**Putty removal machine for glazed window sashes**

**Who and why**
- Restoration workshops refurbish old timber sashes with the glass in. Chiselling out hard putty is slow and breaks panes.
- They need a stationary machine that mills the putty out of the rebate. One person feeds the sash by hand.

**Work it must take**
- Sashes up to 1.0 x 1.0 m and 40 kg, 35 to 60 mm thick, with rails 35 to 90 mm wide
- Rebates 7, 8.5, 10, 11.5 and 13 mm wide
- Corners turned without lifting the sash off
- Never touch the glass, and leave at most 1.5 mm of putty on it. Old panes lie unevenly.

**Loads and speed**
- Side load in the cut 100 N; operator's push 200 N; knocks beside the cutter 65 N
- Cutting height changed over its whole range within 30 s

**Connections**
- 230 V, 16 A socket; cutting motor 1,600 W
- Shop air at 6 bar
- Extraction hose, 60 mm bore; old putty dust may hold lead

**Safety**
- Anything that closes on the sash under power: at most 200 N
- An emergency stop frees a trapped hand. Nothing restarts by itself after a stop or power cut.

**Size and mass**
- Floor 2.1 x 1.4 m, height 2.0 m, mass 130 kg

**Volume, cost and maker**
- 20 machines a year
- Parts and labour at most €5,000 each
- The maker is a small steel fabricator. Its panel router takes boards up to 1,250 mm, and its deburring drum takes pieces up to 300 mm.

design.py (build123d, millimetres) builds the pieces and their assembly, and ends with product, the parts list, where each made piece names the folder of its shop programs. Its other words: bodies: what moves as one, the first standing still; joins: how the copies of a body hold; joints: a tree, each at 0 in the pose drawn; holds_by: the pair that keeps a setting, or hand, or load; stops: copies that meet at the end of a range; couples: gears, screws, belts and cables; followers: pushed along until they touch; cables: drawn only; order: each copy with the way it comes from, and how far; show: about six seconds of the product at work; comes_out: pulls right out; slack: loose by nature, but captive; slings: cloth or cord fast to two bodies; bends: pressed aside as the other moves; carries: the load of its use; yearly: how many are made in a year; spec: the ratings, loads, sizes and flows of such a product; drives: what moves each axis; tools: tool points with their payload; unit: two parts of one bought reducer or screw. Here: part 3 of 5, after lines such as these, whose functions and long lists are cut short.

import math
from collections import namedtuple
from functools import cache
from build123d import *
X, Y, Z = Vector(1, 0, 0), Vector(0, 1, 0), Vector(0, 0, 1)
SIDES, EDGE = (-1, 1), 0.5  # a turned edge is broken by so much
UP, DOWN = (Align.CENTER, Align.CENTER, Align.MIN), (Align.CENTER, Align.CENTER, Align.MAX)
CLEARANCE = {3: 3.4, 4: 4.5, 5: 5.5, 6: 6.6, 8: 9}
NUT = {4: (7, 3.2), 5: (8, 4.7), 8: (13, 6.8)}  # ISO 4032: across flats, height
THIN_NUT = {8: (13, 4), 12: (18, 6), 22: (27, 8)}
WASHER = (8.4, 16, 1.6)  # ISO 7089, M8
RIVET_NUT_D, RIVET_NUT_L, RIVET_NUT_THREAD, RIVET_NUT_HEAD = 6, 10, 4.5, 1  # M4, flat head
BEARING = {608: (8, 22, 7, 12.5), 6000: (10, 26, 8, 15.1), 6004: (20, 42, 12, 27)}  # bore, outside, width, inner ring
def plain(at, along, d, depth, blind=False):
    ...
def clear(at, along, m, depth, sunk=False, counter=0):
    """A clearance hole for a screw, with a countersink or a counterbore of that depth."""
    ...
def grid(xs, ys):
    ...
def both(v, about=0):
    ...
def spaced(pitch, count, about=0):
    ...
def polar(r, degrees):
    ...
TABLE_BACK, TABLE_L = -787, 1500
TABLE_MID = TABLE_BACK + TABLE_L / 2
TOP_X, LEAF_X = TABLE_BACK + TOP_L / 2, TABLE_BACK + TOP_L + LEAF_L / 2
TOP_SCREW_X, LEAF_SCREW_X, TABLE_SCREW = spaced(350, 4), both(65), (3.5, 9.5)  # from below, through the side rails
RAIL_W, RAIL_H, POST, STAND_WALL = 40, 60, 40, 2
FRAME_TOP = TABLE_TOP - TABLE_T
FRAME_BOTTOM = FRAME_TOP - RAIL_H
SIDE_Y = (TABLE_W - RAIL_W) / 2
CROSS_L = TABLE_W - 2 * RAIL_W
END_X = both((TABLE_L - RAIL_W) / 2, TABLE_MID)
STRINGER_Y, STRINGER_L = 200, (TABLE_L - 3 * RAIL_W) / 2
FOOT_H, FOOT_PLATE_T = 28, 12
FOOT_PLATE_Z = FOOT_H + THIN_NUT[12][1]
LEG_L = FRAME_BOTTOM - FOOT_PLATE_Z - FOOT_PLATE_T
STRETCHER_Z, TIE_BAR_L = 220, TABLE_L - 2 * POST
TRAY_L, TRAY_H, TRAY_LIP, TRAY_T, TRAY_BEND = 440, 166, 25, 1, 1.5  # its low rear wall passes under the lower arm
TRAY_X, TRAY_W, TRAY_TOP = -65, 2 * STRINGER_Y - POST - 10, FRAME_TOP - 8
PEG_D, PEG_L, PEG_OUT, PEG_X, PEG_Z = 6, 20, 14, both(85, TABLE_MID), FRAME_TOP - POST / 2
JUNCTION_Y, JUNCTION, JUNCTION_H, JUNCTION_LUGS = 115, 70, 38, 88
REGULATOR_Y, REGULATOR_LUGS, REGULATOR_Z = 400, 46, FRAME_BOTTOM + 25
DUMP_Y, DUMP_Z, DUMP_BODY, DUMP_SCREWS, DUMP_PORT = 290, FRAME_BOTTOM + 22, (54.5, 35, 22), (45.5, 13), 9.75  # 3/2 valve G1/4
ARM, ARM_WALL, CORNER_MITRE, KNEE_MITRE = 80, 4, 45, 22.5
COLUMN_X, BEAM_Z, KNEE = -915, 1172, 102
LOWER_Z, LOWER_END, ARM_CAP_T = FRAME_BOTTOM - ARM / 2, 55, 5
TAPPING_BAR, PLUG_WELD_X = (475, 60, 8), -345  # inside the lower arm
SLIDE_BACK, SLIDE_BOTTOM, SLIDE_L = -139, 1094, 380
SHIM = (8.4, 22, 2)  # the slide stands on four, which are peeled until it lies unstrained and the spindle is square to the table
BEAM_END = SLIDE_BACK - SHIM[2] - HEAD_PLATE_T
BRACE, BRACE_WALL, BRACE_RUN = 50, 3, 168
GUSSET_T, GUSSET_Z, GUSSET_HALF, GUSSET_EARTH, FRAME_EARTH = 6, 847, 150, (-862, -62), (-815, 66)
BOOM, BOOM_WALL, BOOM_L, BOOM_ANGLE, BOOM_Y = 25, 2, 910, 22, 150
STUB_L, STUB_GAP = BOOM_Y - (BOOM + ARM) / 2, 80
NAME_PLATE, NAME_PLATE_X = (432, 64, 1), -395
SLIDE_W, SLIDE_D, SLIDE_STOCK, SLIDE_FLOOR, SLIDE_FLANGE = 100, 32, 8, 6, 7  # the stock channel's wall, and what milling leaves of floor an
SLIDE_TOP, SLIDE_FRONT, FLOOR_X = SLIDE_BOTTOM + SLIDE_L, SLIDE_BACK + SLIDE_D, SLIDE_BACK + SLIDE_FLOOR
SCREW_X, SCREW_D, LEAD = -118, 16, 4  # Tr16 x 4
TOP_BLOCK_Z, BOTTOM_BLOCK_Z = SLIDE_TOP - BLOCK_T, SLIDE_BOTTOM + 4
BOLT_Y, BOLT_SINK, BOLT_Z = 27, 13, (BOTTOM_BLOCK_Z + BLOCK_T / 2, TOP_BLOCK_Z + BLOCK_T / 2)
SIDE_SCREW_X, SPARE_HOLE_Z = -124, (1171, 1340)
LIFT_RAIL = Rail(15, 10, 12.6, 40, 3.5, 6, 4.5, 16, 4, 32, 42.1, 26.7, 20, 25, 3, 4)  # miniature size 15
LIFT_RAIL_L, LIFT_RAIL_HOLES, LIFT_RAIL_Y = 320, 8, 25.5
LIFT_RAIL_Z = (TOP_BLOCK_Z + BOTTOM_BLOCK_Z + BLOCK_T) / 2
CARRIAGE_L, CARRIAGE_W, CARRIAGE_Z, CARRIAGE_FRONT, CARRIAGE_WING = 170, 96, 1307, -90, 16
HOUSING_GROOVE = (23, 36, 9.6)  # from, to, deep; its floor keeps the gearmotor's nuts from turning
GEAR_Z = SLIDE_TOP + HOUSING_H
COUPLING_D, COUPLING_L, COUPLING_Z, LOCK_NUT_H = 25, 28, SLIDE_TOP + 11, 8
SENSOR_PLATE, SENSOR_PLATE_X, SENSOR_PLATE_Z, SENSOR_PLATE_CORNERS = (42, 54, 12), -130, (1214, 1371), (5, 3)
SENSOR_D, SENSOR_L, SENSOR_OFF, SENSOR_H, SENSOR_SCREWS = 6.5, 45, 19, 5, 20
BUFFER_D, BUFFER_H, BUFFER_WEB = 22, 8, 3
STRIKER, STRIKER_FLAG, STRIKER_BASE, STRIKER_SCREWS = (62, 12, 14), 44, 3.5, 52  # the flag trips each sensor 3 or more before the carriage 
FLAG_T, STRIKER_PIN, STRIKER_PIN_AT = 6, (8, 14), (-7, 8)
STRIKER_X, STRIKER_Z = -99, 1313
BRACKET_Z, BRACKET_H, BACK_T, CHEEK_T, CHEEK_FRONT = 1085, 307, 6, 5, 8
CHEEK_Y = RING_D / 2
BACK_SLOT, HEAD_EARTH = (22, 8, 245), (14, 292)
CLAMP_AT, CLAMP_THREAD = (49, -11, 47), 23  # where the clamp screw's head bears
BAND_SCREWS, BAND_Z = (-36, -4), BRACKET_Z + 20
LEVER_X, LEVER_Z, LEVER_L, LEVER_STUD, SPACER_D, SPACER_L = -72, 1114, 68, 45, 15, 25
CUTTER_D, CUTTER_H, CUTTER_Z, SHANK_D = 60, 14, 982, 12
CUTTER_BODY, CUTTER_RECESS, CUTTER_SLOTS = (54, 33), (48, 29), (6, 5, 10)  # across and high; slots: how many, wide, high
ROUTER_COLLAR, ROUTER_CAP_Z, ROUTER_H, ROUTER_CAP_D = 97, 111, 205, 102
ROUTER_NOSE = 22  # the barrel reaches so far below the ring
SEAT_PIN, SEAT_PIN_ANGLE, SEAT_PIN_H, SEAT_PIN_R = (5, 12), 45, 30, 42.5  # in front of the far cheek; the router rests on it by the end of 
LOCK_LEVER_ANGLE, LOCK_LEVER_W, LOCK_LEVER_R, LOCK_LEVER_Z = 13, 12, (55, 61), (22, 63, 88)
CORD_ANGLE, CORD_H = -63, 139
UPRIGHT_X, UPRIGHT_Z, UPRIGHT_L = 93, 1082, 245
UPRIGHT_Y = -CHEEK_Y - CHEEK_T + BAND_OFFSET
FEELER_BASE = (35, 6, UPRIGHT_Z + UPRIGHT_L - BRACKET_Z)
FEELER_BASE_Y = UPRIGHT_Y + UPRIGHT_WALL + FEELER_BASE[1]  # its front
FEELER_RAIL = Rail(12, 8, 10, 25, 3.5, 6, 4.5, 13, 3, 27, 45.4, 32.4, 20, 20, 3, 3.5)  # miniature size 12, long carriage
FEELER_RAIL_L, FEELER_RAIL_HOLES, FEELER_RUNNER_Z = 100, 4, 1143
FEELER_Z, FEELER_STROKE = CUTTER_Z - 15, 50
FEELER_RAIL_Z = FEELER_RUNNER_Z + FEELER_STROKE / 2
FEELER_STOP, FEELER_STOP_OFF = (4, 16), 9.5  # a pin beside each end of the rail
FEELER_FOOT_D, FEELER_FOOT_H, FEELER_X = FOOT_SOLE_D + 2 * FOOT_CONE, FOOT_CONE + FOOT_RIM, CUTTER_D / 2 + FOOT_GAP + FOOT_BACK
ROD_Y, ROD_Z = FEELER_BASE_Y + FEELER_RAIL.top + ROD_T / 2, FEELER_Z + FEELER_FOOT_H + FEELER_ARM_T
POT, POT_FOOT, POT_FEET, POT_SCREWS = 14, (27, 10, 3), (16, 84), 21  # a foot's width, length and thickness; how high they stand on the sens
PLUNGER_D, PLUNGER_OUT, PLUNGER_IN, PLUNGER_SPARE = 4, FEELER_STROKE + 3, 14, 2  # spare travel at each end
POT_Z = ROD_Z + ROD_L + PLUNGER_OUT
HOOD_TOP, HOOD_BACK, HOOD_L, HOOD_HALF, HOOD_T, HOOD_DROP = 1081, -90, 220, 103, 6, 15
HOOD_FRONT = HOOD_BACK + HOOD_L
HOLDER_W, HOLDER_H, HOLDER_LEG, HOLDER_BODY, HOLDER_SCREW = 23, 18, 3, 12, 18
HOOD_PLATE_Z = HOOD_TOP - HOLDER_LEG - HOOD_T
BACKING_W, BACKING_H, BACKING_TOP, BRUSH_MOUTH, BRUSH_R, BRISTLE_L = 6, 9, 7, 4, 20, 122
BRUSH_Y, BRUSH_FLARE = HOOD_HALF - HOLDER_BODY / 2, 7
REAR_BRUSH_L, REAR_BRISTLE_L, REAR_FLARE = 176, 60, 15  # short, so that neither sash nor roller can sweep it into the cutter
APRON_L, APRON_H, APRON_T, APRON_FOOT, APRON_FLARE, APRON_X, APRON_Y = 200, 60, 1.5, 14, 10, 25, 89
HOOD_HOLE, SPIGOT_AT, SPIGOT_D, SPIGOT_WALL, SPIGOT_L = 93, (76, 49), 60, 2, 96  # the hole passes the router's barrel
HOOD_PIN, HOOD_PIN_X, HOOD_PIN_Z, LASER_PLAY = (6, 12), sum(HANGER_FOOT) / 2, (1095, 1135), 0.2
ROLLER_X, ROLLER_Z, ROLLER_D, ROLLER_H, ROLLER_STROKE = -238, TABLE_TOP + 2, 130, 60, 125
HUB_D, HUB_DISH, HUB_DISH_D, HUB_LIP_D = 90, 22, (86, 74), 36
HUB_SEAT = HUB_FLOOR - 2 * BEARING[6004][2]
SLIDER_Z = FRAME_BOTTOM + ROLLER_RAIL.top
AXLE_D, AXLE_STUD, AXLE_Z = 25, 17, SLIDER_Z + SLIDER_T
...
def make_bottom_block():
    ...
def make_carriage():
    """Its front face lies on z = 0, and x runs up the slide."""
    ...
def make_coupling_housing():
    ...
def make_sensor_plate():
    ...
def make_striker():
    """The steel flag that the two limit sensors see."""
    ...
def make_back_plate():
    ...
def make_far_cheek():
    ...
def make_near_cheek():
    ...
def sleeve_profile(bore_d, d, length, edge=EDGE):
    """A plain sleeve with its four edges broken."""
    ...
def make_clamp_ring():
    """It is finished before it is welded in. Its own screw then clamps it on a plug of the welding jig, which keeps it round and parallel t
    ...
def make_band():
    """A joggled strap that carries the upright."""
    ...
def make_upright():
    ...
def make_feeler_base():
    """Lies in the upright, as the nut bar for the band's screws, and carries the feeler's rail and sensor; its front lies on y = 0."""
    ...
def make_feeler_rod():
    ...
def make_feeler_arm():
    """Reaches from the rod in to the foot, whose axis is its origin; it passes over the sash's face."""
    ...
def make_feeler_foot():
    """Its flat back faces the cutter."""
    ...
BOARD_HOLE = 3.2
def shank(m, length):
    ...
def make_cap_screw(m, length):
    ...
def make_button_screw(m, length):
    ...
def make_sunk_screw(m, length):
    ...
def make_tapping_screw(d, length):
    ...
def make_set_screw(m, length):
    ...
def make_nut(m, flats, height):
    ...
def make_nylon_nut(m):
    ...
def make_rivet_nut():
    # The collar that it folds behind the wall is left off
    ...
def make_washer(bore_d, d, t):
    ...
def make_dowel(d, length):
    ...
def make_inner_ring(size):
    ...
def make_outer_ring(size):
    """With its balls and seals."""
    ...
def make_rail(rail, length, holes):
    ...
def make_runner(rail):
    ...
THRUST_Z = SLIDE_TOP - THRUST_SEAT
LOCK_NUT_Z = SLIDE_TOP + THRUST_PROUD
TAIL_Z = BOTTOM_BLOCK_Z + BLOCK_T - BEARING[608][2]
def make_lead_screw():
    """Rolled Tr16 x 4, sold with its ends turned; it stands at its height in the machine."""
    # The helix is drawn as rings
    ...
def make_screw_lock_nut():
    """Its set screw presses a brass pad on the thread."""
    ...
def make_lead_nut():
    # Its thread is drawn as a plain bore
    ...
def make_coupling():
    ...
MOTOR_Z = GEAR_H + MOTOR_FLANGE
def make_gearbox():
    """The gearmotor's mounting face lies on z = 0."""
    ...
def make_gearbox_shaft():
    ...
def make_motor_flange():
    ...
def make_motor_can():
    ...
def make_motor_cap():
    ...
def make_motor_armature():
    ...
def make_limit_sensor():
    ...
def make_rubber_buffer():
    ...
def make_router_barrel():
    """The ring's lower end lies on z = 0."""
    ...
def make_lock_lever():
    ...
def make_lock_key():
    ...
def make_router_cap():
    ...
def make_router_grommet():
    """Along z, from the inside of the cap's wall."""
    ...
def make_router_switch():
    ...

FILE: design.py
def make_router_field():
    with BuildPart() as part:
        turned([(23.6, 45), (25, 45), (25, 33, 3), (35, 33, 3), (35, 45), (40, 45), (40, 92), (35, 92), (35, 104, 3), (25, 104, 3), (25, 92), (23.6, 92)])
        for side in SIDES:  # airways between the poles
            block(both(9), (side * 20, side * 33), (30, 107), Mode.SUBTRACT)
    return part.part


SPINDLE_END, COLLET_DEPTH = -36 - ROUTER_NOSE, 20


def make_router_armature():
    """Spindle, fan, core, windings and commutator."""
    end = SPINDLE_END
    with BuildPart() as part:
        turned([(SHANK_D / 2 + 2, end), (10, end), (10, end + 12), (8.5, end + 12), (8.5, end + 34), (11, end + 34), (11, end + 54), (35, end + 54), (35, end + 56), (7, end + 56),
                (7, 32), (19, 32, 4), (19, 45), (23, 45), (23, 92), (19, 92), (19, 106, 4), (7, 106), (7, 116), (13, 116), (13, 138), (5, 138), (5, 146), (4, 146), (4, 152.8), (0, 152.8),
                (0, end + COLLET_DEPTH), (SHANK_D / 2, end + COLLET_DEPTH)])
        with Locations((0, 0, end + 49)):
            with PolarLocations(25, 12):
                Box(19, 1.5, 11)
    return part.part


def make_collet_nut():
    """With the collet for a 12 mm shank; others take 8 to 12.7."""
    with BuildPart() as part:
        hexagon(24, -44, -28)
        bore(20, -36, -28)
        bore(SHANK_D, -44, -28)
        turned([(SHANK_D / 2, -36.5), (SHANK_D / 2 + 2, -36.5), (SHANK_D / 2 + 2, -36), (SHANK_D / 2 + 0.4, -20), (SHANK_D / 2, -20)])
    return part.part


def make_router_bearing(inside, outside, width):
    with BuildPart() as part:
        turned(sleeve_profile(inside + 0.06, outside, width, 0.3))
    return part.part


@cache
def make_carbon_brush():
    """With its spring holder."""
    with BuildPart() as part:
        block((13.1, 22), both(3), both(6, 127))
        block((18, 42), both(4.5), both(7.5, 127))
        boss(82, 100, 150, mode=Mode.INTERSECT)
    return part.part


def make_speed_board():
    with BuildPart() as part:
        boss(70, ROUTER_CAP_Z + 47, ROUTER_CAP_Z + 49)
        block((-24, -4), (-12, 12), (ROUTER_CAP_Z + 49, ROUTER_CAP_Z + 66))
        boss(24, ROUTER_CAP_Z + 49, ROUTER_CAP_Z + 58, [(16, 8)])
    return part.part


def make_cutter():
    """One piece of steel, with diamond grit on its rim, outside, below and inside; the slots throw the putty out. Its shank goes to the bottom of the collet."""
    r, (body, top), (recess, deep), (count, wide, high) = CUTTER_D / 2, CUTTER_BODY, CUTTER_RECESS, CUTTER_SLOTS
    shank_end = BRACKET_Z + SPINDLE_END + COLLET_DEPTH - CUTTER_Z
    with BuildPart() as part:
        turned([(recess / 2 + 1, 0), (r - EDGE, 0), (r, EDGE), (r, CUTTER_H), (body / 2, CUTTER_H + 3), (body / 2, top, 3), (SHANK_D / 2, top, 2), (SHANK_D / 2, shank_end - 1),
                (SHANK_D / 2 - 1, shank_end), (0, shank_end), (0, deep), (recess / 2, deep, 2), (recess / 2, 1)])
        with PolarLocations((r + recess / 2) / 2, count):
            Box(r - recess / 2 + 4, wide, high, align=UP, mode=Mode.SUBTRACT)
    return part.part


def make_cylinder_barrel():
    """ISO 6432; the shoulder behind its nose lies on z = 0."""
    d, cap = CYLINDER_CAP
    with BuildPart() as part:
        turned([(PISTON_ROD / 2 + 0.1, 20), (CYLINDER_NOSE / 2, 20), (CYLINDER_NOSE / 2, 0), (d / 2, 0), (d / 2, -cap), (CYLINDER_BORE / 2 + 0.75, -cap), (CYLINDER_BORE / 2 + 0.75, cap - CYLINDER_L), (d / 2, cap - CYLINDER_L), (d / 2, -CYLINDER_L),
                (0, -CYLINDER_L), (0, cap - CYLINDER_L), (CYLINDER_BORE / 2, cap - CYLINDER_L), (CYLINDER_BORE / 2, -cap), (PISTON_ROD / 2 + 0.1, -cap)])
        drill(PORT_THREADS)
        for port, inward in zip(PORT_THREADS, (-1, 1)):
            pin(2.5, (0, 8.5, port.at.Z), Z * inward, cap, Mode.SUBTRACT)
    return part.part


def make_piston_rod():
    low, high = CYLINDER_CAP[1] - CYLINDER_L, -CYLINDER_CAP[1] - ROLLER_STROKE
    with BuildPart() as part:
        turned([(0, low), (CYLINDER_BORE / 2 - 0.05, low), (CYLINDER_BORE / 2 - 0.05, high), (PISTON_ROD / 2, high), (PISTON_ROD / 2, ROD_OUT + ROD_THREAD - 1), (PISTON_ROD / 2 - 1, ROD_OUT + ROD_THREAD), (0, ROD_OUT + ROD_THREAD)])
    return part.part


COUPLER_NECK, COUPLER_HEAD, COUPLER_HOUSING_L = 12, (21, 26, 36), 44  # the head: across, from, to


def make_rod_coupler():
    """The housing, which screws on the piston rod from z = 0."""
    head, low, high = COUPLER_HEAD
    with BuildPart() as part:
        turned([(0, 16), (COUPLER_D / 2 - 3, 16), (COUPLER_D / 2, 19), (COUPLER_D / 2, COUPLER_HOUSING_L - 1), (COUPLER_D / 2 - 1, COUPLER_HOUSING_L), (0, COUPLER_HOUSING_L)])
        hexagon(19, 0, 16)
        bore(head + 2 * COUPLER_FLOAT, low, high)
        bore(COUPLER_NECK + 2 * COUPLER_FLOAT, high, COUPLER_HOUSING_L)
        drill(COUPLER_THREADS)
    return part.part


def make_coupler_stud():
    (head, low, high), shoulder = COUPLER_HEAD, COUPLER_L - ROD_THREAD
    with BuildPart() as part:
        turned([(0, low), (head / 2, low), (head / 2, high), (COUPLER_NECK / 2, high), (COUPLER_NECK / 2, shoulder), (PISTON_ROD / 2, shoulder), (PISTON_ROD / 2, COUPLER_L - 1),
                (PISTON_ROD / 2 - 1, COUPLER_L), (0, COUPLER_L)])
        hexagon(13, COUPLER_HOUSING_L + 1, shoulder)
    return part.part


@cache
def make_air_elbow():
    """G1/8 to 6 mm tube; it throttles the air going in, so that a vented cylinder doesn't jump. The tube leaves along +x."""
    with BuildPart() as part:
        boss(9.73, -5, 0)
        hexagon(13, 0, 5)
        boss(12, 5, 20)
        pin(12, (0, 0, 13), X, 21)
        bore(4, -5, 15)
        pin(6, (0, 0, 13), X, 21, Mode.SUBTRACT)
    return part.part


def make_roller_sleeve():
    """Its bore is 2 under the hub's size."""
    with BuildPart() as part:
        turned([(HUB_D / 2 - 1, 0), (ROLLER_D / 2, 0, 2), (ROLLER_D / 2, ROLLER_H, 2), (HUB_D / 2 - 1, ROLLER_H)])
    return part.part

def make_feeler_sensor():
    with BuildPart() as part:
        block(both(POT / 2), both(POT / 2), (0, UPRIGHT_Z + UPRIGHT_L - POT_Z - 1))
        for z in POT_FEET:
            block(both(POT / 2), (FEELER_BASE_Y - ROD_Y, 0), both(POT_FOOT[1] / 2, z))
            block(both(POT_FOOT[0] / 2), (FEELER_BASE_Y - ROD_Y, POT_HOLES[0].at.Y), both(POT_FOOT[1] / 2, z))
        bore(PLUNGER_D + 0.2, 0, PLUNGER_IN + FEELER_STROKE + PLUNGER_SPARE)
        drill(POT_HOLES)
    return part.part


def make_feeler_plunger():
    with BuildPart() as part:
        turned([(0, -PLUNGER_OUT), (PLUNGER_D / 2, -PLUNGER_OUT, 1.5), (PLUNGER_D / 2, PLUNGER_IN), (0, PLUNGER_IN)])
    return part.part


# ---- Bought: hand parts, brushes and hose ----
def make_lever_stud():
    with BuildPart() as part:
        turned([(0, 20), (6, 20), (6, 8), (7, 8), (7, 0), (4, 0), *shank(8, LEVER_STUD)])
    return part.part


def make_lever_handle():
    with BuildPart() as part:
        for x, z, w, h in ((0, 19, 15, 11), (0.3 * LEVER_L, 23, 13, 9), (0.65 * LEVER_L, 29, 14.5, 8), (LEVER_L - 6, 34, 15, 7), (LEVER_L - 1.5, 34.7, 11, 5.5), (LEVER_L, 35, 6, 3)):
            with BuildSketch(Plane((x, 0, z), x_dir=Y, z_dir=X)):
                Ellipse(w / 2, h / 2)
        loft(ruled=True)
        turned([(0, 8), (9.5, 8), (9, 28, 2), (0, 28)])
        bore(12, 8, 28)
    return part.part


def make_lever_button():
    with BuildPart() as part:
        turned([(0, 20), (6, 20), (6, 31, 2), (0, 31)])
    return part.part


def make_thumb_screw():
    with BuildPart() as part:
        turned([(0, 9), (5.5, 9, 1), (5.5, 0, 1), (THUMB_D / 2, 0), *shank(THUMB_D, THUMB_L)])
        bore(0.8, 0, 9, [polar(5.5, a) for a in range(0, 360, 20)])
    return part.part


def brush_line(width):
    """The plan of the front brush: two straight legs and the front between them."""
    def side(off):
        return [(HOOD_BACK, -BRUSH_Y - off), (HOOD_FRONT + BRUSH_R + off, -BRUSH_Y - off, BRUSH_R + off), (HOOD_FRONT + BRUSH_R + off, BRUSH_Y + off, BRUSH_R + off), (HOOD_BACK, BRUSH_Y + off)]
    return side(width / 2) + side(-width / 2)[::-1]


def bristle_row(start, end, outward, flare, seed, long=BRISTLE_L):
    """One row of tufts, 1.2 thick, that hangs from the line start to end and leans outward by flare."""
    along, count = (end - start).normalized(), max(round((end - start).length / 3), 1)
    pitch, down = (end - start).length / count, (outward * math.tan(math.radians(flare)) - Z).normalized()
    edge = [(0.2, 0)]
    for k in range(count):
        length, lean = long - 4 + 2 * math.sin(seed + 2.4 * k) * math.sin(0.9 * k + seed), 0.55 * math.sin(seed + 1.7 * k)
        edge += [(k * pitch + 0.2, 5), ((k + 0.5) * pitch + lean - 0.8, length), ((k + 0.5) * pitch + lean + 0.8, length), ((k + 1) * pitch - 0.2, 5)]
    face = outline([*edge, (count * pitch - 0.2, 0)], Plane(start, x_dir=along, z_dir=along.cross(down)))
    return Solid.extrude(face.face().moved(Location(along.cross(down) * -0.6)), along.cross(down) * 1.2)


def bristle_rows(start, end, outward, flare, seed, long=BRISTLE_L):
    """An inner and an outer row, half a tuft apart."""
    step = (end - start).normalized() * 1.5
    return [bristle_row(start - outward * 0.9, end - step - outward * 0.9, outward, flare - 1.5, seed, long),
            bristle_row(start + step + outward * 0.9, end + outward * 0.9, outward, flare + 1.5, seed + 1, long)]


ROOT_W, ROOT_H, ROOT_IN = BRUSH_MOUTH - 0.4, 6, BACKING_H - 1


def make_front_backing():
    with BuildPart() as part:
        slab(brush_line(BACKING_W), 0, BACKING_H)
        slab(brush_line(ROOT_W), 0, ROOT_IN, Mode.SUBTRACT)
    return part.part


def make_front_bristles():
    z, front = -3, HOOD_FRONT + BRUSH_R
    rows = bristle_rows(Vector(front, BRUSH_R - BRUSH_Y, z), Vector(front, BRUSH_Y - BRUSH_R, z), X, BRUSH_FLARE, 3)
    for side in SIDES:
        rows += bristle_rows(Vector(HOOD_BACK + 1, side * BRUSH_Y, z), Vector(HOOD_FRONT, side * BRUSH_Y, z), Y * side, BRUSH_FLARE, side)
        for k in range(12):  # the tufts fan out round each corner
            out = Vector(*polar(1, side * 7.5 * (k + 0.5)))
            middle, across = Vector(HOOD_FRONT, side * (BRUSH_Y - BRUSH_R), z) + out * (BRUSH_R + 0.9 * (-1) ** k), Z.cross(out) * 2
            rows.append(bristle_row(middle - across, middle + across, out, BRUSH_FLARE + 1.5 * (-1) ** k, k))
    with BuildPart() as part:
        slab(brush_line(ROOT_W), -ROOT_H, ROOT_IN)
        add(rows)
    return part.part


def make_rear_backing():
    with BuildPart() as part:
        block(both(BACKING_W / 2), both(REAR_BRUSH_L / 2), (0, BACKING_H))
        block(both(ROOT_W / 2), both(REAR_BRUSH_L / 2 - 1), (0, ROOT_IN), Mode.SUBTRACT)
    return part.part


def make_rear_bristles():
    rows = bristle_rows(Vector(0, 1.5 - REAR_BRUSH_L / 2, -3), Vector(0, REAR_BRUSH_L / 2 - 1.5, -3), -X, REAR_FLARE, 5, REAR_BRISTLE_L)
    with BuildPart() as part:
        block(both(ROOT_W / 2), both(REAR_BRUSH_L / 2 - 1), (-ROOT_H, ROOT_IN))
        add(rows)
    return part.part


def make_hose():
    """Wire-ribbed suction hose, drawn in place."""
    # The helix is drawn as rings
    cuff = Vector(*SPIGOT_AT, HOSE_Z + HOSE_CUFF + 6)
    path = Edge.make_spline([cuff, *map(Vector, HOSE_RUN)], [Z, (Vector(HOSE_RUN[-1]) - Vector(HOSE_RUN[-2])).normalized()], scale=False)
    ribs, valley = int(path.length / HOSE_PITCH), HOSE_BORE / 2 + HOSE_WALL
    stations = [(Plane((*SPIGOT_AT, HOSE_Z), X, Z), valley)]
    for step, radius in ((k + f, r) for k in range(ribs) for f, r in ((0, valley), (0.18, HOSE_D / 2), (0.36, valley))):
        way, across = path.tangent_at(step / ribs), stations[-1][0].x_dir
        stations.append((Plane(path.position_at(step / ribs), across - way * across.dot(way), way), radius))
    outside, planes = [Wire.make_circle(r, plane) for plane, r in stations], [plane for plane, r in stations]
    bends = planes[:2]
    for plane in planes[4:-1:3]:  # the smooth bore needs a new section only where the hose has turned
        if plane.z_dir.get_angle(bends[-1].z_dir) * (plane.origin - bends[-1].origin).length > 120:
            bends.append(plane)
    inside = [Wire.make_circle(HOSE_BORE / 2, plane) for plane in (*bends, planes[-1])]
    skin = [*Shell.make_loft(outside, True).faces(), *Shell.make_loft(inside, True).faces(), Face(outside[0], [inside[0]]), Face(outside[-1], [inside[-1]])]
    with BuildPart() as part:
        add(Solid(Shell(skin)).fix(), clean=False)
    return part.part


def make_hose_clip():
    r = HOSE_BORE / 2 + HOSE_WALL
    with BuildPart() as part:
        boss(2 * r + 1.6, -6, 6)
        block((r, r + 9), both(9), both(7))
        pin(7, (r + 5, -16, 0), Y, 8)
        bore(2 * r - 0.1, -7, 7)
    return part.part


def make_hose_tie():
    """Two ties, joined round beam and hose; its x runs across the beam, its y up from the beam's middle."""
    with BuildPart() as part:
        for grow, mode in ((TIE_T, Mode.ADD), (0, Mode.SUBTRACT)):
            with BuildSketch() as loop:
                RectangleRounded(ARM + 2 * grow, ARM + 2 * grow, 2 * ARM_WALL + grow)
                with Locations((0, TIE_HOSE_Z - BEAM_Z)):
                    Circle(HOSE_D / 2 - 1 + grow)
                side = ARM / 2 + grow
                Polygon(*mirrored([(side - 0.02, ARM / 2 - 8), (HOSE_D / 2 - 1.3 + grow, TIE_HOSE_Z - BEAM_Z + 3.5)]), align=None)
            extrude(amount=TIE_W / 2, both=True, mode=mode)
        block((-4, 4), (TIE_HOSE_Z - BEAM_Z + HOSE_D / 2 - 0.2, TIE_HOSE_Z - BEAM_Z + HOSE_D / 2 + 5), both(4))
        block((-ARM / 2 - 6, -ARM / 2), (-ARM / 2 - 4, 8 - ARM / 2), both(4))
    return part.part


def make_column_tie():
    with BuildPart() as part:
        slab(rectangle(both(ARM / 2 + TIE_T), both(ARM / 2 + TIE_T), 2 * ARM_WALL + TIE_T), 0, TIE_W)
        block((-ARM / 2 - 6, -ARM / 2), (-32, -24), (-1.5, TIE_W + 1.5))
        slab(rectangle(both(ARM / 2), both(ARM / 2), 2 * ARM_WALL), -2, TIE_W + 2, Mode.SUBTRACT)
    return part.part


@cache
def make_levelling_foot():
    with BuildPart() as part:
        turned([(0, 0), (25, 0), (25, 4), (12, 16), (6, 16), (6, FOOT_H + 49), (5, FOOT_H + 50), (0, FOOT_H + 50)])
        hexagon(17, FOOT_H - 7, FOOT_H)
    return part.part


@cache
def make_tube_plug():
    w, h = RAIL_W / 2 - STAND_WALL, RAIL_H / 2 - STAND_WALL
    with BuildPart() as part:
        slab(rectangle(both(RAIL_W / 2), both(RAIL_H / 2), 2 * STAND_WALL), 0, 5)
        slab(rectangle(both(w), both(h), STAND_WALL), -17, 0)
        slab(rectangle(both(w - 2), both(h - 2), 1), -17, 2, Mode.SUBTRACT)
    return part.part


# ---- Bought: electrics and air; the box's parts are drawn in u, v, w ----
LID_CEILING, LID_SINK = BOX_D - FACE_T - BOX_WALL, 24


def make_box_base():
    u, v = BOX_W / 2, BOX_L / 2
    with BuildPart() as part:
        slab(rectangle(both(u), both(v), 3), 0, BOX_BASE)
        slab(rectangle(both(u - BOX_WALL), both(v - BOX_WALL), 1), BOX_WALL, BOX_BASE, Mode.SUBTRACT)
        for side in SIDES:  # a sunk field on each side
            block((side * (u - 0.8), side * u), both(v - 10), (0, BOX_BASE - 4), Mode.SUBTRACT)
        boss(11, BOX_WALL, BOX_BASE, LID_SCREWS)
        boss(10, BOX_WALL, CHASSIS_W, CHASSIS_SCREWS)
        chamfer(part.faces().sort_by(Axis.Z)[-1].outer_wire().edges(), 0.6)
        bore(CLEARANCE[5], 0, BOX_WALL, BOX_SCREWS)
        bore(BOOM_HOLE, 0, BOX_WALL, [(0, BOOM_V)])
        drill([*BASE_THREADS, *(plain((at, v, GLAND_W), -Y, m + 0.3, BOX_WALL) for at, m, _ in ENTRIES)])
    return part.part


def make_boom_grommet():
    """It grips in the box's wall and seals round each tube; its collar lines the chassis's hole, and its sleeve reaches into the boom."""
    at, end = [(0, BOOM_V)], -BOX_PLATE_T - 6
    with BuildPart() as part:
        boss(BOOM_HOLE - 0.6, end, 0, at)
        boss(BOOM_HOLE, 0, BOX_WALL, at)
        boss(BOOM_HOLE + 4, BOX_WALL, DECK + 2, at)
        bore(TUBE_D, end, DECK + 2, [(u, BOOM_V + v) for u, v in TUBE_LANES])
    return part.part


def make_boom_bush():
    """Keeps the air tubes off the boom's sawn end."""
    with BuildPart() as part:
        slab(rectangle(both(BOOM / 2), both(BOOM / 2), 2 * BOOM_WALL), -2, 0)
        slab(rectangle(both(BOOM / 2 - BOOM_WALL), both(BOOM / 2 - BOOM_WALL), BOOM_WALL), 0, 12)
        bore(17, -2, 12)
    return part.part


def make_box_lid():
    u, v = BOX_W / 2, BOX_L / 2
    with BuildPart() as part:
        slab(rectangle(both(u), both(v), 3), BOX_BASE, BOX_D)
        chamfer(part.edges().group_by(Axis.Z)[-1] + part.edges().group_by(Axis.Z)[0], 0.6)
        slab(rectangle(both(u - BOX_WALL), both(v - BOX_WALL), 1), BOX_BASE, LID_CEILING, Mode.SUBTRACT)
        boss(11, BOX_BASE, LID_CEILING, LID_SCREWS)
        slab(rectangle(both(FACE[0] / 2 + 0.3), both(FACE[1] / 2 + 0.3), 2), BOX_D - FACE_T, BOX_D, Mode.SUBTRACT)
        drill([clear((a, b, BOX_D), -Z, 4, BOX_D - BOX_BASE, counter=LID_SINK) for a, b in LID_SCREWS])
        bore(PANEL_HOLE, LID_CEILING, BOX_D, [STOP_AT, JOG_AT, VALVE_AT, START_AT])
        drill([clear((a, v, DISPLAY_BRACKET_W), -Y, 4, BOX_WALL) for a in both(DISPLAY_BRACKET_SCREWS[0] / 2)])
    return part.part


NECK_D, NECK_L, PANEL_T, CONTACT_D = 22, 13, FACE_T + BOX_WALL, 44  # 22 mm operators; the panel's face lies on z = 0


@cache
def make_contact_block():
    """With the ring nut that holds the operator."""
    with BuildPart() as part:
        boss(29, -NECK_L - 6, -PANEL_T)
        for x in both(7.5):
            block(both(7.3, x), both(19), (-CONTACT_D, -NECK_L - 6))
        bore(NECK_D, -NECK_L - 1, -PANEL_T)
        bore(6, -CONTACT_D, 3 - CONTACT_D, grid(both(7.5), both(14)))
    return part.part


def make_stop_collar():
    with BuildPart() as part:
        turned([(0, -NECK_L), (NECK_D / 2, -NECK_L), (NECK_D / 2, 0), (20, 0), (20, 3), (17, 9), (17, 11), (15.5, 11), (15.5, 15), (0, 15)])
    return part.part


def make_stop_head():
    with BuildPart() as part:
        turned([(0, 15), (20, 15, 1), (19.5, 35, 3), (13, 35), (12, 34), (0, 34)])
        bore(4, 25, 35, [polar(20.3, a) for a in range(0, 360, 24)])
    return part.part


def make_jog_switch():
    with BuildPart() as part:
        turned([(0, -NECK_L), (NECK_D / 2, -NECK_L), (NECK_D / 2, 0), (20, 0), (20, 3), (15, 6), (0, 6)])
        slab(rectangle(both(7), both(10), 2), 6, 18)
    return part.part


def make_jog_grip():
    with BuildPart() as part:
        slab(rectangle(both(6.5), both(9.5), 3), 18, 26)
        fillet(part.edges().group_by(Axis.Z)[-1], 2)
    return part.part


def make_twin_button():
    with BuildPart() as part:
        boss(NECK_D, -NECK_L, 0)
        slab(rectangle(both(16), both(37), 12), 0, 5)
        slab(rectangle(both(13), both(29), 5), 5, 15)
    return part.part


def make_button_key(height):
    with BuildPart() as part:
        slab(rectangle(both(10), both(9), 3), 0, height)
        chamfer(part.edges().group_by(Axis.Z)[-1], 0.8)
    return part.part


VALVE_PIVOT, VALVE_SWING = 24, 25


def make_valve_bezel():
    with BuildPart() as part:
        boss(NECK_D, -NECK_L, 0)
        slab(rectangle(both(16), both(25), 6), 0, 7)
        boss(28, 7, 11)
        for side in SIDES:  # the fork and its pin
            block((side * 8.2, side * 13), both(9), (11, VALVE_PIVOT))
            pin(24, (side * 8.2, 0, VALVE_PIVOT), X * side, 4.8)
        pin(6, (-9, 0, VALVE_PIVOT), X, 18)
    return part.part


def make_valve_lever():
    """Its pivot lies along x through the origin."""
    with BuildPart() as part:
        for z, w, h in ((4, 14, 20), (22, 13, 14), (34, 13, 11), (46, 15, 17), (54, 16, 21)):
            with BuildSketch(Plane.XY.offset(z)):
                Ellipse(w / 2, h / 2)
        loft()
        fillet(part.edges().group_by(Axis.Z)[-1], 3.5)
        pin(24, (-8, 0, 0), X, 16)
        pin(6.1, (-8, 0, 0), X, 16, Mode.SUBTRACT)
    return part.part


VALVE_PORTS = [(-8, -37), (-8, -26), (8, -26), (8, -37)]  # roller forward, supply, roller back, exhaust
VALVE_SWITCH_U, VALVE_SWITCH_W = 21, 10


def make_valve_body():
    """The contact block on its side is closed while the lever is in its middle."""
    # The push rods by which the lever works spool and contact are left off
    with BuildPart() as part:
        boss(29, -NECK_L - 6, -PANEL_T)
        block(both(16), both(19), (-CONTACT_D, -NECK_L - 6))
        block(both(VALVE_SWITCH_W / 2, VALVE_SWITCH_U), both(18), (-CONTACT_D, -NECK_L - 7))
        bore(NECK_D, -NECK_L - 1, -PANEL_T)
        bore(6, -CONTACT_D, 3 - CONTACT_D, grid([VALVE_SWITCH_U], both(13)))
        drill([plain((x, 19, z), -Y, TUBE_D, 14) for x, z in VALVE_PORTS])
    return part.part


def make_display():
    """48 x 48 panel meter; the back of its bezel lies on z = 0."""
    half = DISPLAY / 2
    with BuildPart() as part:
        block(both(half), both(half), (-36, 0))
        slab(rectangle(both(half + 2.5), both(half + 2.5), 2), 0, 11)
        block(both(half - 2), (13 - half, half - 4), (10, 11), Mode.SUBTRACT)
        for u in spaced(11, 4):  # the keys that set its zero and its switching points
            slab(rectangle(both(4, u), both(3, 6 - half), 1), 11, 12)
        slab(rectangle(both(half + 2), both(half + 2), 1), -41, -36)
        for v in (-5, 9):  # grooves for the panel clips
            for side in SIDES:
                block((side * (half - 2), side * half), both(2, v), (-34, -2), Mode.SUBTRACT)
        block(both(6), (half, half + 3), (-18, -6))
        drill(DISPLAY_THREADS)
    return part.part


def make_display_plug():
    with BuildPart() as part:
        slab(rectangle(both(17), both(10), 2), -76, -41)
        for side, v in grid(SIDES, both(6)):
            pin(5, (side * 17, v, -67), X * -side, 1.5, Mode.SUBTRACT)
    return part.part


def make_gland(m, flats, way):
    with BuildPart() as part:
        boss(m, -8, 0)
        hexagon(flats, 0, 6)
        turned([(0, 6), (flats / 2 - 1, 6), (flats / 2 - 1, 22, 6), (0, 22)])
        bore(way, -8, 22)
    return part.part


def make_feeler_plug():
    """An angled plug on its socket; the lead leaves along +y."""
    with BuildPart() as part:
        boss(16, -8, 0)
        block(both(11), both(11), (0, 8))
        slab(rectangle(both(10), both(10), 1.5), 8, 34)
        pin(14, (0, 0, 26), Y, 26)
        pin(4, (0, 16, 26), Y, 10, Mode.SUBTRACT)
    return part.part


def make_power_supply():
    u, v, h = SUPPLY[0] / 2, SUPPLY[1] / 2, SUPPLY[2]
    with BuildPart() as part:
        block(both(u), both(v), (0, h))
        block(both(u), (v - 14, v), (6, h), Mode.SUBTRACT)
        block(both(24), (v - 13, v - 1), (6, 16))  # five screw terminals
        bore(6, 14, 16, grid(spaced(9.5, 5), [v - 7]))
        with Locations(*((x, y, h) for x, y in grid(spaced(9, 8), (-28, 8)))):
            Box(3, 28, 3, mode=Mode.SUBTRACT)
        drill(SUPPLY_THREADS)
    return part.part


def make_contactor():
    u, v, h = CONTACTOR[0] / 2, CONTACTOR[1] / 2, CONTACTOR[2]
    with BuildPart() as part:
        block(both(u), both(v), (0, h - 14))
        block(both(u), both(v - 14), (0, h))
        block(both(u), both(v + 8), (0, 3))
        bore(6, h - 17, h, grid(spaced(9, 5), both(v - 7)))
        bore(CLEARANCE[3], 0, 3, [(a - CONTACTOR_AT[0], b - CONTACTOR_AT[1]) for a, b in CONTACTOR_BOLTS])
    return part.part


def make_fused_terminal():
    u, v, h = TERMINAL[0] / 2, TERMINAL[1] / 2, TERMINAL[2]
    with BuildPart() as part:
        block(both(u), both(v), (0, h - 5))
        block((6, u), both(v - 2), (0, h))  # fuse carrier
        block(both(u + 9), both(5), (0, 3))
        bore(5, h - 8, h - 5, grid((-12, 0), both(6)))
        bore(CLEARANCE[3], 0, 3, grid(both(TERMINAL_LUGS / 2), [0]))
    return part.part


@cache
def make_board_spacer():
    with BuildPart() as part:
        boss(6, 0, BOARD_SPACER)
        bore(BOARD_HOLE, 0, BOARD_SPACER)
    return part.part


TAG_T = 0.8


@cache
def make_earth_tag():
    with BuildPart() as part:
        boss(8, 0, TAG_T)
        block((0, 10), both(2), (0, TAG_T))
        pin(4.4, (8, 0, 2.2), X, 8)
        bore(4.3, 0, TAG_T)
    return part.part


def make_junction_box():
    """Hangs under the rear rail, with a three-way terminal inside and its entries toward -x."""
    half = JUNCTION / 2
    with BuildPart() as part:
        slab(rectangle(both(half), both(half), 6), -JUNCTION_H, 0)
        block(both(7), both(JUNCTION_LUGS / 2 + 6), (-3, 0))
        slab(rectangle(both(half - 2), both(half - 2), 4), 2 - JUNCTION_H, -2, Mode.SUBTRACT)
        block((-4, 14), both(18), (-26, -2))
        bore(CLEARANCE[4], -3, 0, grid([0], both(JUNCTION_LUGS / 2)))
        drill([*(plain((-half, y, -20), X, 9, 2) for y in both(10)), plain((0, -half, -20), Y, 4, 2)])
    return part.part


REGULATOR_PORT = (-26, -62)  # out from the rail's face, and down from its screws


def make_regulator():
    x, z = REGULATOR_PORT
    with BuildPart() as part:
        block((-2, 0), both(REGULATOR_LUGS / 2 + 7), (z - 18, 8))
        block((x - 20, -2), both(20), both(18, z))
        boss(28, z + 18, z + 52, [(x, 0)])  # knob
        boss(32, z - 80, z - 18, [(x, 0)])  # bowl
        pin(36, (x - 20, 0, z), -X, 16)  # gauge
        pin(16, (x, -36, z), Y, 72)  # hose tail and push-in fitting
        pin(6, (x, -36, z), Y, 72, Mode.SUBTRACT)
        drill([clear((0, y, 0), -X, 4, 2) for y in both(REGULATOR_LUGS / 2)])
    return part.part


DUMP_FITTING, DUMP_PILOT, DUMP_COIL = 20, 14, 29
DUMP_GLAND = (DUMP_BODY[0] / 2 + DUMP_PILOT + DUMP_COIL + 8, -DUMP_BODY[1] / 2 - 12, DUMP_BODY[2] / 2)


def make_dump_valve():
    """It lies on z = 0, with its outlet toward +y, and supply and silencer toward -y."""
    long, high, wide = DUMP_BODY
    with BuildPart() as part:
        block((-long / 2 - 5, long / 2 + DUMP_PILOT), both(high / 2), (0, wide))
        for x, side in ((0, 1), (-DUMP_PORT, -1)):  # push-in fittings
            pin(15, (x, side * high / 2, wide / 2), Y * side, DUMP_FITTING)
            pin(TUBE_D, (x, side * (high / 2 + DUMP_FITTING), wide / 2), Y * -side, 16, Mode.SUBTRACT)
        pin(12, (DUMP_PORT, -high / 2, wide / 2), -Y, 18)
        bore(4.3, 0, wide, grid(both(DUMP_SCREWS[0] / 2), [DUMP_SCREWS[1]]))
    return part.part


def make_dump_coil():
    """With its plug."""
    start, (x, y, z) = DUMP_BODY[0] / 2 + DUMP_PILOT, DUMP_GLAND
    with BuildPart() as part:
        block((start, start + DUMP_COIL), both(DUMP_COIL / 2), (0.2, DUMP_BODY[2] - 0.2))
        block((start + 1, start + DUMP_COIL), (y - 13, -DUMP_COIL / 2), (1, DUMP_BODY[2] - 1))
        pin(15, (x, y, z), -X, 8)
        pin(15, (start + DUMP_COIL, 0, z), X, 4)
        pin(6, (x, y, z), -X, 8, Mode.SUBTRACT)
    return part.part


PLUG_L, CORD_D = 62, 8.4


def make_mains_plug():
    """CEE 7/7; the pins point to -z."""
    relief = [(r, 40 + 4.4 * k + z) for k in range(5) for r, z in ((5.5, 0), (9.5 - 0.6 * k, 0), (9.5 - 0.6 * k, 2.4), (5.5, 2.4))]
    with BuildPart() as part:
        turned([(0, 0), (18.4, 0, 1), (18.4, 17.5), (19.7, 17.5), (19.7, 20), (13, 28), (10.5, 38), (5.5, 38), *relief, (5.5, PLUG_L), (0, PLUG_L)])
        for side in SIDES:
            block(both(2.5), (side * 16, side * 20), (0, 17), Mode.SUBTRACT)
        bore(CORD_D, PLUG_L / 3, PLUG_L)
    return part.part


@cache
def make_plug_pin():
    with BuildPart() as part:
        turned([(0, 0), (2.4, 0), (2.4, -19, 2), (0, -19)])
    return part.part


# ---- Places ----
def put(at, along=Z, across=None):
    """A place whose z points along, and whose x points across."""
    return Location(Plane(at, x_dir=across, z_dir=along))


def seats(place, holes, sunk=0):
    """Where a screw's head bears in each hole of a piece."""
    return [place * put(h.at + h.along * (h.counter[1] + sunk), -h.along) for h in holes]


def rising(degrees):
    """The way that climbs so steeply toward +x, and the way square to it, downward."""
    c, s = polar(1, degrees)
    return Vector(c, 0, s), Vector(s, 0, -c)


BOX_OUT, BOOM_WAY = rising(BOX_TILT)[0], rising(BOOM_ANGLE)[0]
BOX_UP = BOX_OUT.cross(Y)
BOX = put(BOX_AT, BOX_OUT, Y)
PANEL = BOX * Pos(0, 0, BOX_D)


def in_box(u, v, w):
    return Vector(BOX_AT) + Y * u + BOX_UP * v + BOX_OUT * w


BOOM_FOOT = in_box(0, BOOM_V, -BOX_PLATE_T) - BOOM_WAY * BOOM_L
BOOM_CROSSING = BOOM_FOOT + BOOM_WAY * ((BEAM_Z - BOOM_FOOT.Z) / BOOM_WAY.Z)
RAIL_Z = FRAME_BOTTOM + RAIL_H / 2
REAR_RAIL = put((END_X[0], -CROSS_L / 2, RAIL_Z), Y, -X)
STRINGERS = [put((TABLE_MID + s * RAIL_W / 2, y, FRAME_TOP - POST / 2), X * s, Y * -y) for s, y in grid(SIDES, both(STRINGER_Y))]
CORNERS = grid(END_X, both(SIDE_Y))
SLIDE = Pos(SLIDE_BACK, 0, SLIDE_BOTTOM)
TOP_BLOCK, BOTTOM_BLOCK, HOUSING, GEARMOTOR = (Pos(SCREW_X, 0, z) for z in (TOP_BLOCK_Z, BOTTOM_BLOCK_Z, SLIDE_TOP, GEAR_Z))
CARRIAGE = put((CARRIAGE_FRONT, 0, CARRIAGE_Z), X, Z)
SENSOR_PLATES = [put((SENSOR_PLATE_X, -SLIDE_W / 2, z), -Y, X) for z in SENSOR_PLATE_Z]
SENSOR_AT = [Vector(STRIKER_X - STRIKER[1] / 2 - 1.2 - SENSOR_L, -SLIDE_W / 2 - SENSOR_H, z + s * SENSOR_OFF) for s, z in zip(SIDES, SENSOR_PLATE_Z)]
STRIKER_PLACE = put((STRIKER_X, -CARRIAGE_W / 2, STRIKER_Z), -Y, Z)
BACK_FACE, CHEEK_FACE = CARRIAGE_FRONT + BACK_T, -CHEEK_Y - CHEEK_T
BAND = put((0, CHEEK_FACE, BAND_Z), -Y, X)
ROUTER = Pos(0, 0, BRACKET_Z)
CORD_WAY = Vector(*polar(1, CORD_ANGLE))
UPRIGHT, FEELER_BASE_PLACE = Pos(UPRIGHT_X, UPRIGHT_Y, UPRIGHT_Z), Pos(UPRIGHT_X, FEELER_BASE_Y, BRACKET_Z)
ROD, POT_PLACE, FEELER_ARM = Pos(UPRIGHT_X, ROD_Y, ROD_Z), Pos(UPRIGHT_X, ROD_Y, POT_Z), Pos(FEELER_X, 0, FEELER_Z + FEELER_FOOT_H)
LEVER = put((LEVER_X, CHEEK_FACE - SPACER_L, LEVER_Z), -Y, X - Z)
BACKING_Z = HOOD_TOP - BACKING_TOP - BACKING_H
REAR_BRUSH = Pos(HOOD_BACK + HOLDER_BODY / 2, 0, BACKING_Z)
APRONS = [put((APRON_X, side * APRON_Y, HOOD_PLATE_Z), -Z, Y * -side) for side in SIDES]
LOCK_LEVER, NOSE = ROUTER * Rot(0, 0, LOCK_LEVER_ANGLE), ROUTER * Pos(0, 0, -ROUTER_NOSE)
BUFFER = SENSOR_PLATES[0] * Pos(SENSOR_PLATE_HOLES[-1].at)
SLIDER, AXLE, HUB = (Pos(ROLLER_X, 0, z) for z in (SLIDER_Z, AXLE_Z, ROLLER_Z))
HUB_BEARINGS = [HUB * Pos(0, 0, HUB_SEAT + k * BEARING[6004][2]) for k in range(2)]
THRUST_BEARINGS = [Pos(SCREW_X, 0, THRUST_Z + k * BEARING[6000][2]) for k in range(2)]
CYLINDER, CYLINDER_FOOT_PLACE = put((CYLINDER_X, 0, CYLINDER_Z), X, -Z), Pos(CYLINDER_X, 0, FRAME_BOTTOM)
COUPLER = put((COUPLER_X, 0, CYLINDER_Z), X, Y)
PORT_X = [CYLINDER_X + port.at.Z for port in PORT_THREADS]
GUIDE_BEARING = Pos(0, 0, STEM_Z + STEM_L)
DISPLAY_PLACE = BOX * Pos(0, DISPLAY_V, DISPLAY_FRONT)
DISPLAY_BRACKET_PLACE = put(in_box(0, BOX_L / 2, DISPLAY_BRACKET_W), BOX_UP, Y)
ENTRY_NUTS = [put(in_box(u, BOX_L / 2 - BOX_WALL, GLAND_W), -BOX_UP, BOX_OUT) for u, _, _ in ENTRIES]
JUNCTION_PLACE, REGULATOR_PLACE = Pos(END_X[0], JUNCTION_Y, FRAME_BOTTOM - RIVET_NUT_HEAD), Pos(TABLE_BACK - RIVET_NUT_HEAD, REGULATOR_Y, REGULATOR_Z)
DUMP = put((TABLE_BACK - RIVET_NUT_HEAD, DUMP_Y, DUMP_Z), -X, -Y)
PLUG_WAY = Z.rotate(Axis.Y, -PLUG_TILT)
PLUG = put(PLUG_AT, PLUG_WAY, Y.cross(PLUG_WAY))
# A pad 14 across is masked from the powder at each earth point; a toothed washer bites into it, and the lug lies on that.
EARTH_POINTS = [put((*FRAME_EARTH, GUSSET_Z), -Z, -X), put((*GUSSET_EARTH, GUSSET_Z + GUSSET_T), Z, X),
                put((BACK_FACE, HEAD_EARTH[0], BRACKET_Z + HEAD_EARTH[1]), X, -Z), put(in_box(*BOX_EARTH, DECK), BOX_OUT, Y)]

if __name__ == "__main__":
    assembly = Compound(children=[
        Pos(TOP_X, 0, FRAME_TOP) * make_table_top(),  # Table top-1
        Pos(LEAF_X, 0, FRAME_TOP) * make_table_leaf(),  # Table leaf-1
        *[put((x, y, FRAME_TOP - STAND_WALL), -Z) * make_tapping_screw(*TABLE_SCREW) for x, y in grid(TABLE_SCREW_X, both(SIDE_Y))],  # Table screw
        *[put((TABLE_BACK, y, RAIL_Z), X, Y) * make_side_rail() for y in both(SIDE_Y)],  # Side rail
        REAR_RAIL * make_rear_rail(),  # Rear rail-1
        *[put((x, -CROSS_L / 2, RAIL_Z), Y, -X) * make_cross_rail() for x in (TABLE_MID, END_X[1])],  # Cross rail
        *[place * make_stringer() for place in STRINGERS],  # Stringer

        *[seats(place, STRINGER_HOLES, PEG_L - PEG_OUT)[0] * make_tray_peg() for place in STRINGERS],  # Tray peg
        *[seat * make_rivet_nut() for seat in seats(REAR_RAIL, REAR_RAIL_HOLES)],  # Rivet nut
        *[Pos(x, y, FRAME_BOTTOM - LEG_L) * make_leg() for x, y in CORNERS],  # Leg
        *[put((x, -CROSS_L / 2, STRETCHER_Z), Y, -X) * make_stretcher() for x in END_X],  # Stretcher
        put((TABLE_BACK + POST, 0, STRETCHER_Z), X, Y) * make_tie_bar(),  # Tie bar-1
        *[Pos(x, 0, CUP_PEG_Z + PEG_OUT - PEG_L) * make_tray_peg() for x in CUP_PEG_X],  # Cup peg
        *[Pos(x, y, FOOT_PLATE_Z) * make_foot_plate() for x, y in CORNERS],  # Foot plate
        *[Pos(x, y, 0) * make_levelling_foot() for x, y in CORNERS],  # Levelling foot
        *[Pos(x, y, FOOT_H) * make_nut(12, *THIN_NUT[12]) for x, y in CORNERS],  # Foot nut
        *[put((TABLE_MID + s * TABLE_L / 2, y, RAIL_Z), X * s, Y) * make_tube_plug() for s, y in grid(SIDES, both(SIDE_Y))],  # Tube plug
        Pos(TRAY_X, 0, TRAY_TOP - TRAY_H) * Rot(0, 0, -90) * make_chip_tray(),  # Chip tray-1
        put((COLUMN_X, 0, LOWER_Z), X, Z) * make_lower_arm(),  # Lower arm-1
        Pos(LOWER_END, 0, FRAME_BOTTOM - ARM_WALL - TAPPING_BAR[2]) * make_tapping_bar(),  # Tapping bar-1
        put((LOWER_END, 0, LOWER_Z), X, Y) * make_arm_cap(),  # Arm cap-1
        Pos(COLUMN_X, 0, LOWER_Z) * make_column(),  # Column-1
        put((COLUMN_X, 0, BEAM_Z - KNEE), *rising(45)) * make_knee(),  # Knee-1
        put((COLUMN_X + KNEE, 0, BEAM_Z), *rising(0)) * make_beam(),  # Beam-1
        put((BEAM_END - BRACE_RUN, 0, BEAM_Z + ARM / 2), *rising(45)) * make_brace(),  # Brace-1
        put((BEAM_END, 0, SLIDE_BOTTOM), X, Y) * make_head_plate(),  # Head plate-1
        Pos(0, 0, GUSSET_Z) * make_gusset(),  # Gusset-1
        put(BOOM_FOOT, *rising(BOOM_ANGLE)) * make_boom(),  # Boom-1
        put(BOOM_FOOT, *rising(BOOM_ANGLE)) * make_boom_bush(),  # Boom bush-1
        *[put(BOOM_CROSSING + BOOM_WAY * d - Y * BOOM / 2, -Y, BOOM_WAY) * make_boom_stub() for d in both(STUB_GAP / 2)],  # Boom stub
        BOX * Pos(0, 0, -BOX_PLATE_T) * make_box_plate(),  # Box plate-1
        put((NAME_PLATE_X, -ARM / 2, BEAM_Z), -Y, X) * make_name_plate(),  # Name plate-1
        *[put((SLIDE_BACK, y, z), -X) * make_washer(*SHIM) for y, z in grid(both(BOLT_Y), BOLT_Z)],  # Slide shim
        SLIDE * make_slide_body(),  # Slide body-1
        *[put((FLOOR_X, y, LIFT_RAIL_Z), X, Z) * make_rail(LIFT_RAIL, LIFT_RAIL_L, LIFT_RAIL_HOLES) for y in both(LIFT_RAIL_Y)],  # Lift rail
        *[put((FLOOR_X + LIFT_RAIL.h - LIFT_RAIL.sink, y, z), X) * make_cap_screw(3, 10) for y, z in LIFT_RAIL_SCREWS],  # Lift rail screw
        *[put((FLOOR_X, y, CARRIAGE_Z + z), X, Z) * make_runner(LIFT_RAIL) for z, y in RUNNER_AT],  # Lift runner
        TOP_BLOCK * make_top_block(),  # Top block-1
        BOTTOM_BLOCK * make_bottom_block(),  # Bottom block-1
        *[place * make_sunk_screw(4, 12) for place in seats(SLIDE, [h for h in SLIDE_HOLES if h.sink])],  # Block screw
        *[place * make_cap_screw(8, 60) for place in seats(TOP_BLOCK, TOP_BLOCK_HOLES[:2])],  # Top bolt
        *[place * make_cap_screw(8, 55) for place in seats(BOTTOM_BLOCK, BOTTOM_BLOCK_HOLES[:2])],  # Bottom bolt
        *[put((BEAM_END, y, z), -X) * make_washer(*WASHER) for y, z in grid(both(BOLT_Y), BOLT_Z)],  # Slide washer
        *[put((BEAM_END - WASHER[2], y, z), -X) * make_nylon_nut(8) for y, z in grid(both(BOLT_Y), BOLT_Z)],  # Slide nut
        Pos(SCREW_X, 0, 0) * make_lead_screw(),  # Lead screw-1
        Pos(SCREW_X, 0, CARRIAGE_Z) * make_lead_nut(),  # Lead nut-1
        *[place * make_inner_ring(6000) for place in THRUST_BEARINGS],  # Thrust bearing inner
        *[place * make_outer_ring(6000) for place in THRUST_BEARINGS],  # Thrust bearing outer
        Pos(SCREW_X, 0, TAIL_Z) * make_inner_ring(608),  # Tail bearing inner-1
        Pos(SCREW_X, 0, TAIL_Z) * make_outer_ring(608),  # Tail bearing outer-1
        Pos(SCREW_X, 0, LOCK_NUT_Z) * make_screw_lock_nut(),  # Screw lock nut-1
        Pos(SCREW_X, 0, COUPLING_Z) * make_coupling(),  # Coupling-1
        HOUSING * make_coupling_housing(),  # Coupling housing-1
        *[place * make_cap_screw(4, 45) for place in seats(HOUSING, HOUSING_HOLES[:4])],  # Housing screw
        GEARMOTOR * make_gearbox(),  # Gearbox-1
        GEARMOTOR * make_gearbox_shaft(),  # Gearbox shaft-1
        GEARMOTOR * make_motor_flange(),  # Motor flange-1
        GEARMOTOR * make_motor_can(),  # Motor can-1
        GEARMOTOR * make_motor_cap(),  # Motor cap-1
        GEARMOTOR * make_motor_armature(),  # Motor armature-1
        *[GEARMOTOR * Pos(x, y, MOTOR_Z) * make_cap_screw(4, 65) for x, y in GEAR_BOLT_AT],  # Gearmotor bolt
        *[HOUSING * Pos(x, y, HOUSING_GROOVE[1] - NUT[4][1]) * make_nut(4, *NUT[4]) for x, y in GEAR_BOLT_AT],  # Gearmotor nut
        *[place * make_sensor_plate() for place in SENSOR_PLATES],  # Sensor plate
        *[seat * make_cap_screw(4, 12) for place in SENSOR_PLATES for seat in seats(place, SENSOR_PLATE_HOLES[:2])],  # Sensor plate screw
        *[put(at, X) * make_limit_sensor() for at in SENSOR_AT],  # Limit sensor
        *[put((SIDE_SCREW_X, at.Y - SENSOR_D / 2 - 4, at.Z), -Y) * make_set_screw(3, 4) for at in SENSOR_AT],  # Sensor set screw
        BUFFER * make_rubber_buffer(),  # Rubber buffer-1
        BUFFER * Pos(0, 0, BUFFER_WEB) * make_button_screw(3, 8),  # Buffer screw-1
        CARRIAGE * make_carriage(),  # Carriage-1
        *[place * make_cap_screw(3, 16) for place in seats(CARRIAGE, [h for h in CARRIAGE_HOLES if h.d == CLEARANCE[3]])],  # Runner screw
        *[place * make_cap_screw(4, 12) for place in seats(CARRIAGE, [h for h in CARRIAGE_HOLES if h.d == CLEARANCE[4]])],  # Lead nut screw
        STRIKER_PLACE * make_striker(),  # Striker-1
        *[place * make_cap_screw(4, 10) for place in seats(STRIKER_PLACE, STRIKER_HOLES[:2])],  # Striker screw
        STRIKER_PLACE * put(STRIKER_HOLES[2].at, -Y) * make_dowel(*STRIKER_PIN),  # Striker pin-1
        put((CARRIAGE_FRONT, 0, BRACKET_Z), X, Y) * make_back_plate(),  # Back plate-1
        put((0, -CHEEK_Y, BRACKET_Z), -Y, X) * make_near_cheek(),  # Near cheek-1
        put((0, -CHEEK_FACE, BRACKET_Z), -Y, X) * make_far_cheek(),  # Far cheek-1
        ROUTER * make_clamp_ring(),  # Clamp ring-1
        ROUTER * put(SEAT_PIN_WAY * SEAT_PIN_R + Z * SEAT_PIN_H, SEAT_PIN_WAY) * make_dowel(*SEAT_PIN),  # Seat pin-1
        *[put((HOOD_PIN_X, -CHEEK_FACE, z), -Y) * make_dowel(*HOOD_PIN) for z in HOOD_PIN_Z],  # Hood pin
        ROUTER * put(CLAMP_AT, -Y) * make_cap_screw(5, 20),  # Clamp screw-1
        *[CARRIAGE * Pos(x, y, BACK_T) * make_washer(*WASHER) for x, y in BRACKET_BOLT_AT],  # Bracket washer
        *[CARRIAGE * Pos(x, y, BACK_T + WASHER[2]) * make_cap_screw(8, 20) for x, y in BRACKET_BOLT_AT],  # Bracket screw
        ROUTER * make_router_barrel(),  # Router barrel-1
        ROUTER * make_router_cap(),  # Router cap-1
        ROUTER * put(CORD_WAY * 42 + Z * CORD_H, CORD_WAY) * make_router_grommet(),  # Router grommet-1
        ROUTER * Rot(0, 0, 160) * put((ROUTER_CAP_D / 2 - 5, 0, ROUTER_CAP_Z + 42), X, Y) * make_router_switch(),  # Router switch-1
        LOCK_LEVER * make_lock_lever(),  # Lock lever-1
        LOCK_LEVER * make_lock_key(),  # Lock key-1
        ROUTER * make_router_field(),  # Router field-1
        ROUTER * make_router_armature(),  # Router armature-1
        NOSE * Pos(0, 0, -12) * make_router_bearing(17, 35, 10),  # Router nose bearing-1
        ROUTER * Pos(0, 0, 146) * make_router_bearing(8, 22, 7),  # Router top bearing-1
        *[ROUTER * Rot(0, 0, a) * make_carbon_brush() for a in (25, 205)],  # Carbon brush
        ROUTER * make_speed_board(),  # Speed board-1
        NOSE * make_collet_nut(),  # Collet nut-1
        Pos(0, 0, CUTTER_Z) * make_cutter(),  # Cutter-1
        BAND * make_band(),  # Band-1
        *[place * make_sunk_screw(5, 10) for place in seats(BAND, BAND_HOLES[:2])],  # Band screw
        UPRIGHT * make_upright(),  # Upright-1
        FEELER_BASE_PLACE * make_feeler_base(),  # Feeler base-1
        *[place * make_sunk_screw(4, 14) for place in seats(BAND, BAND_HOLES[2:])],  # Upright screw
        seats(UPRIGHT, UPRIGHT_HOLES)[-1] * make_sunk_screw(4, 8),  # Feeler base screw-1
        put((UPRIGHT_X, FEELER_BASE_Y, FEELER_RAIL_Z), Y, Z) * make_rail(FEELER_RAIL, FEELER_RAIL_L, FEELER_RAIL_HOLES),  # Feeler rail-1
        *[put((UPRIGHT_X, FEELER_BASE_Y + FEELER_RAIL.h - FEELER_RAIL.sink, z), Y) * make_cap_screw(3, 8) for z in FEELER_RAIL_SCREW_Z],  # Feeler rail screw
        *[place * make_dowel(*FEELER_STOP) for place in seats(FEELER_BASE_PLACE, FEELER_BASE_HOLES[:2], FEELER_BASE[1])],  # Feeler stop
        put((UPRIGHT_X, FEELER_BASE_Y, FEELER_RUNNER_Z), Y, Z) * make_runner(FEELER_RAIL),  # Feeler runner-1
        ROD * make_feeler_rod(),  # Feeler rod-1
        *[place * make_cap_screw(3, 8) for place in seats(ROD, ROD_HOLES[:4])],  # Feeler rod screw
        FEELER_ARM * make_feeler_arm(),  # Feeler arm-1
        *[place * make_sunk_screw(4, 16) for place in seats(FEELER_ARM, FEELER_ARM_HOLES[2:])],  # Feeler arm screw
        Pos(FEELER_X, 0, FEELER_Z) * make_feeler_foot(),  # Feeler foot-1
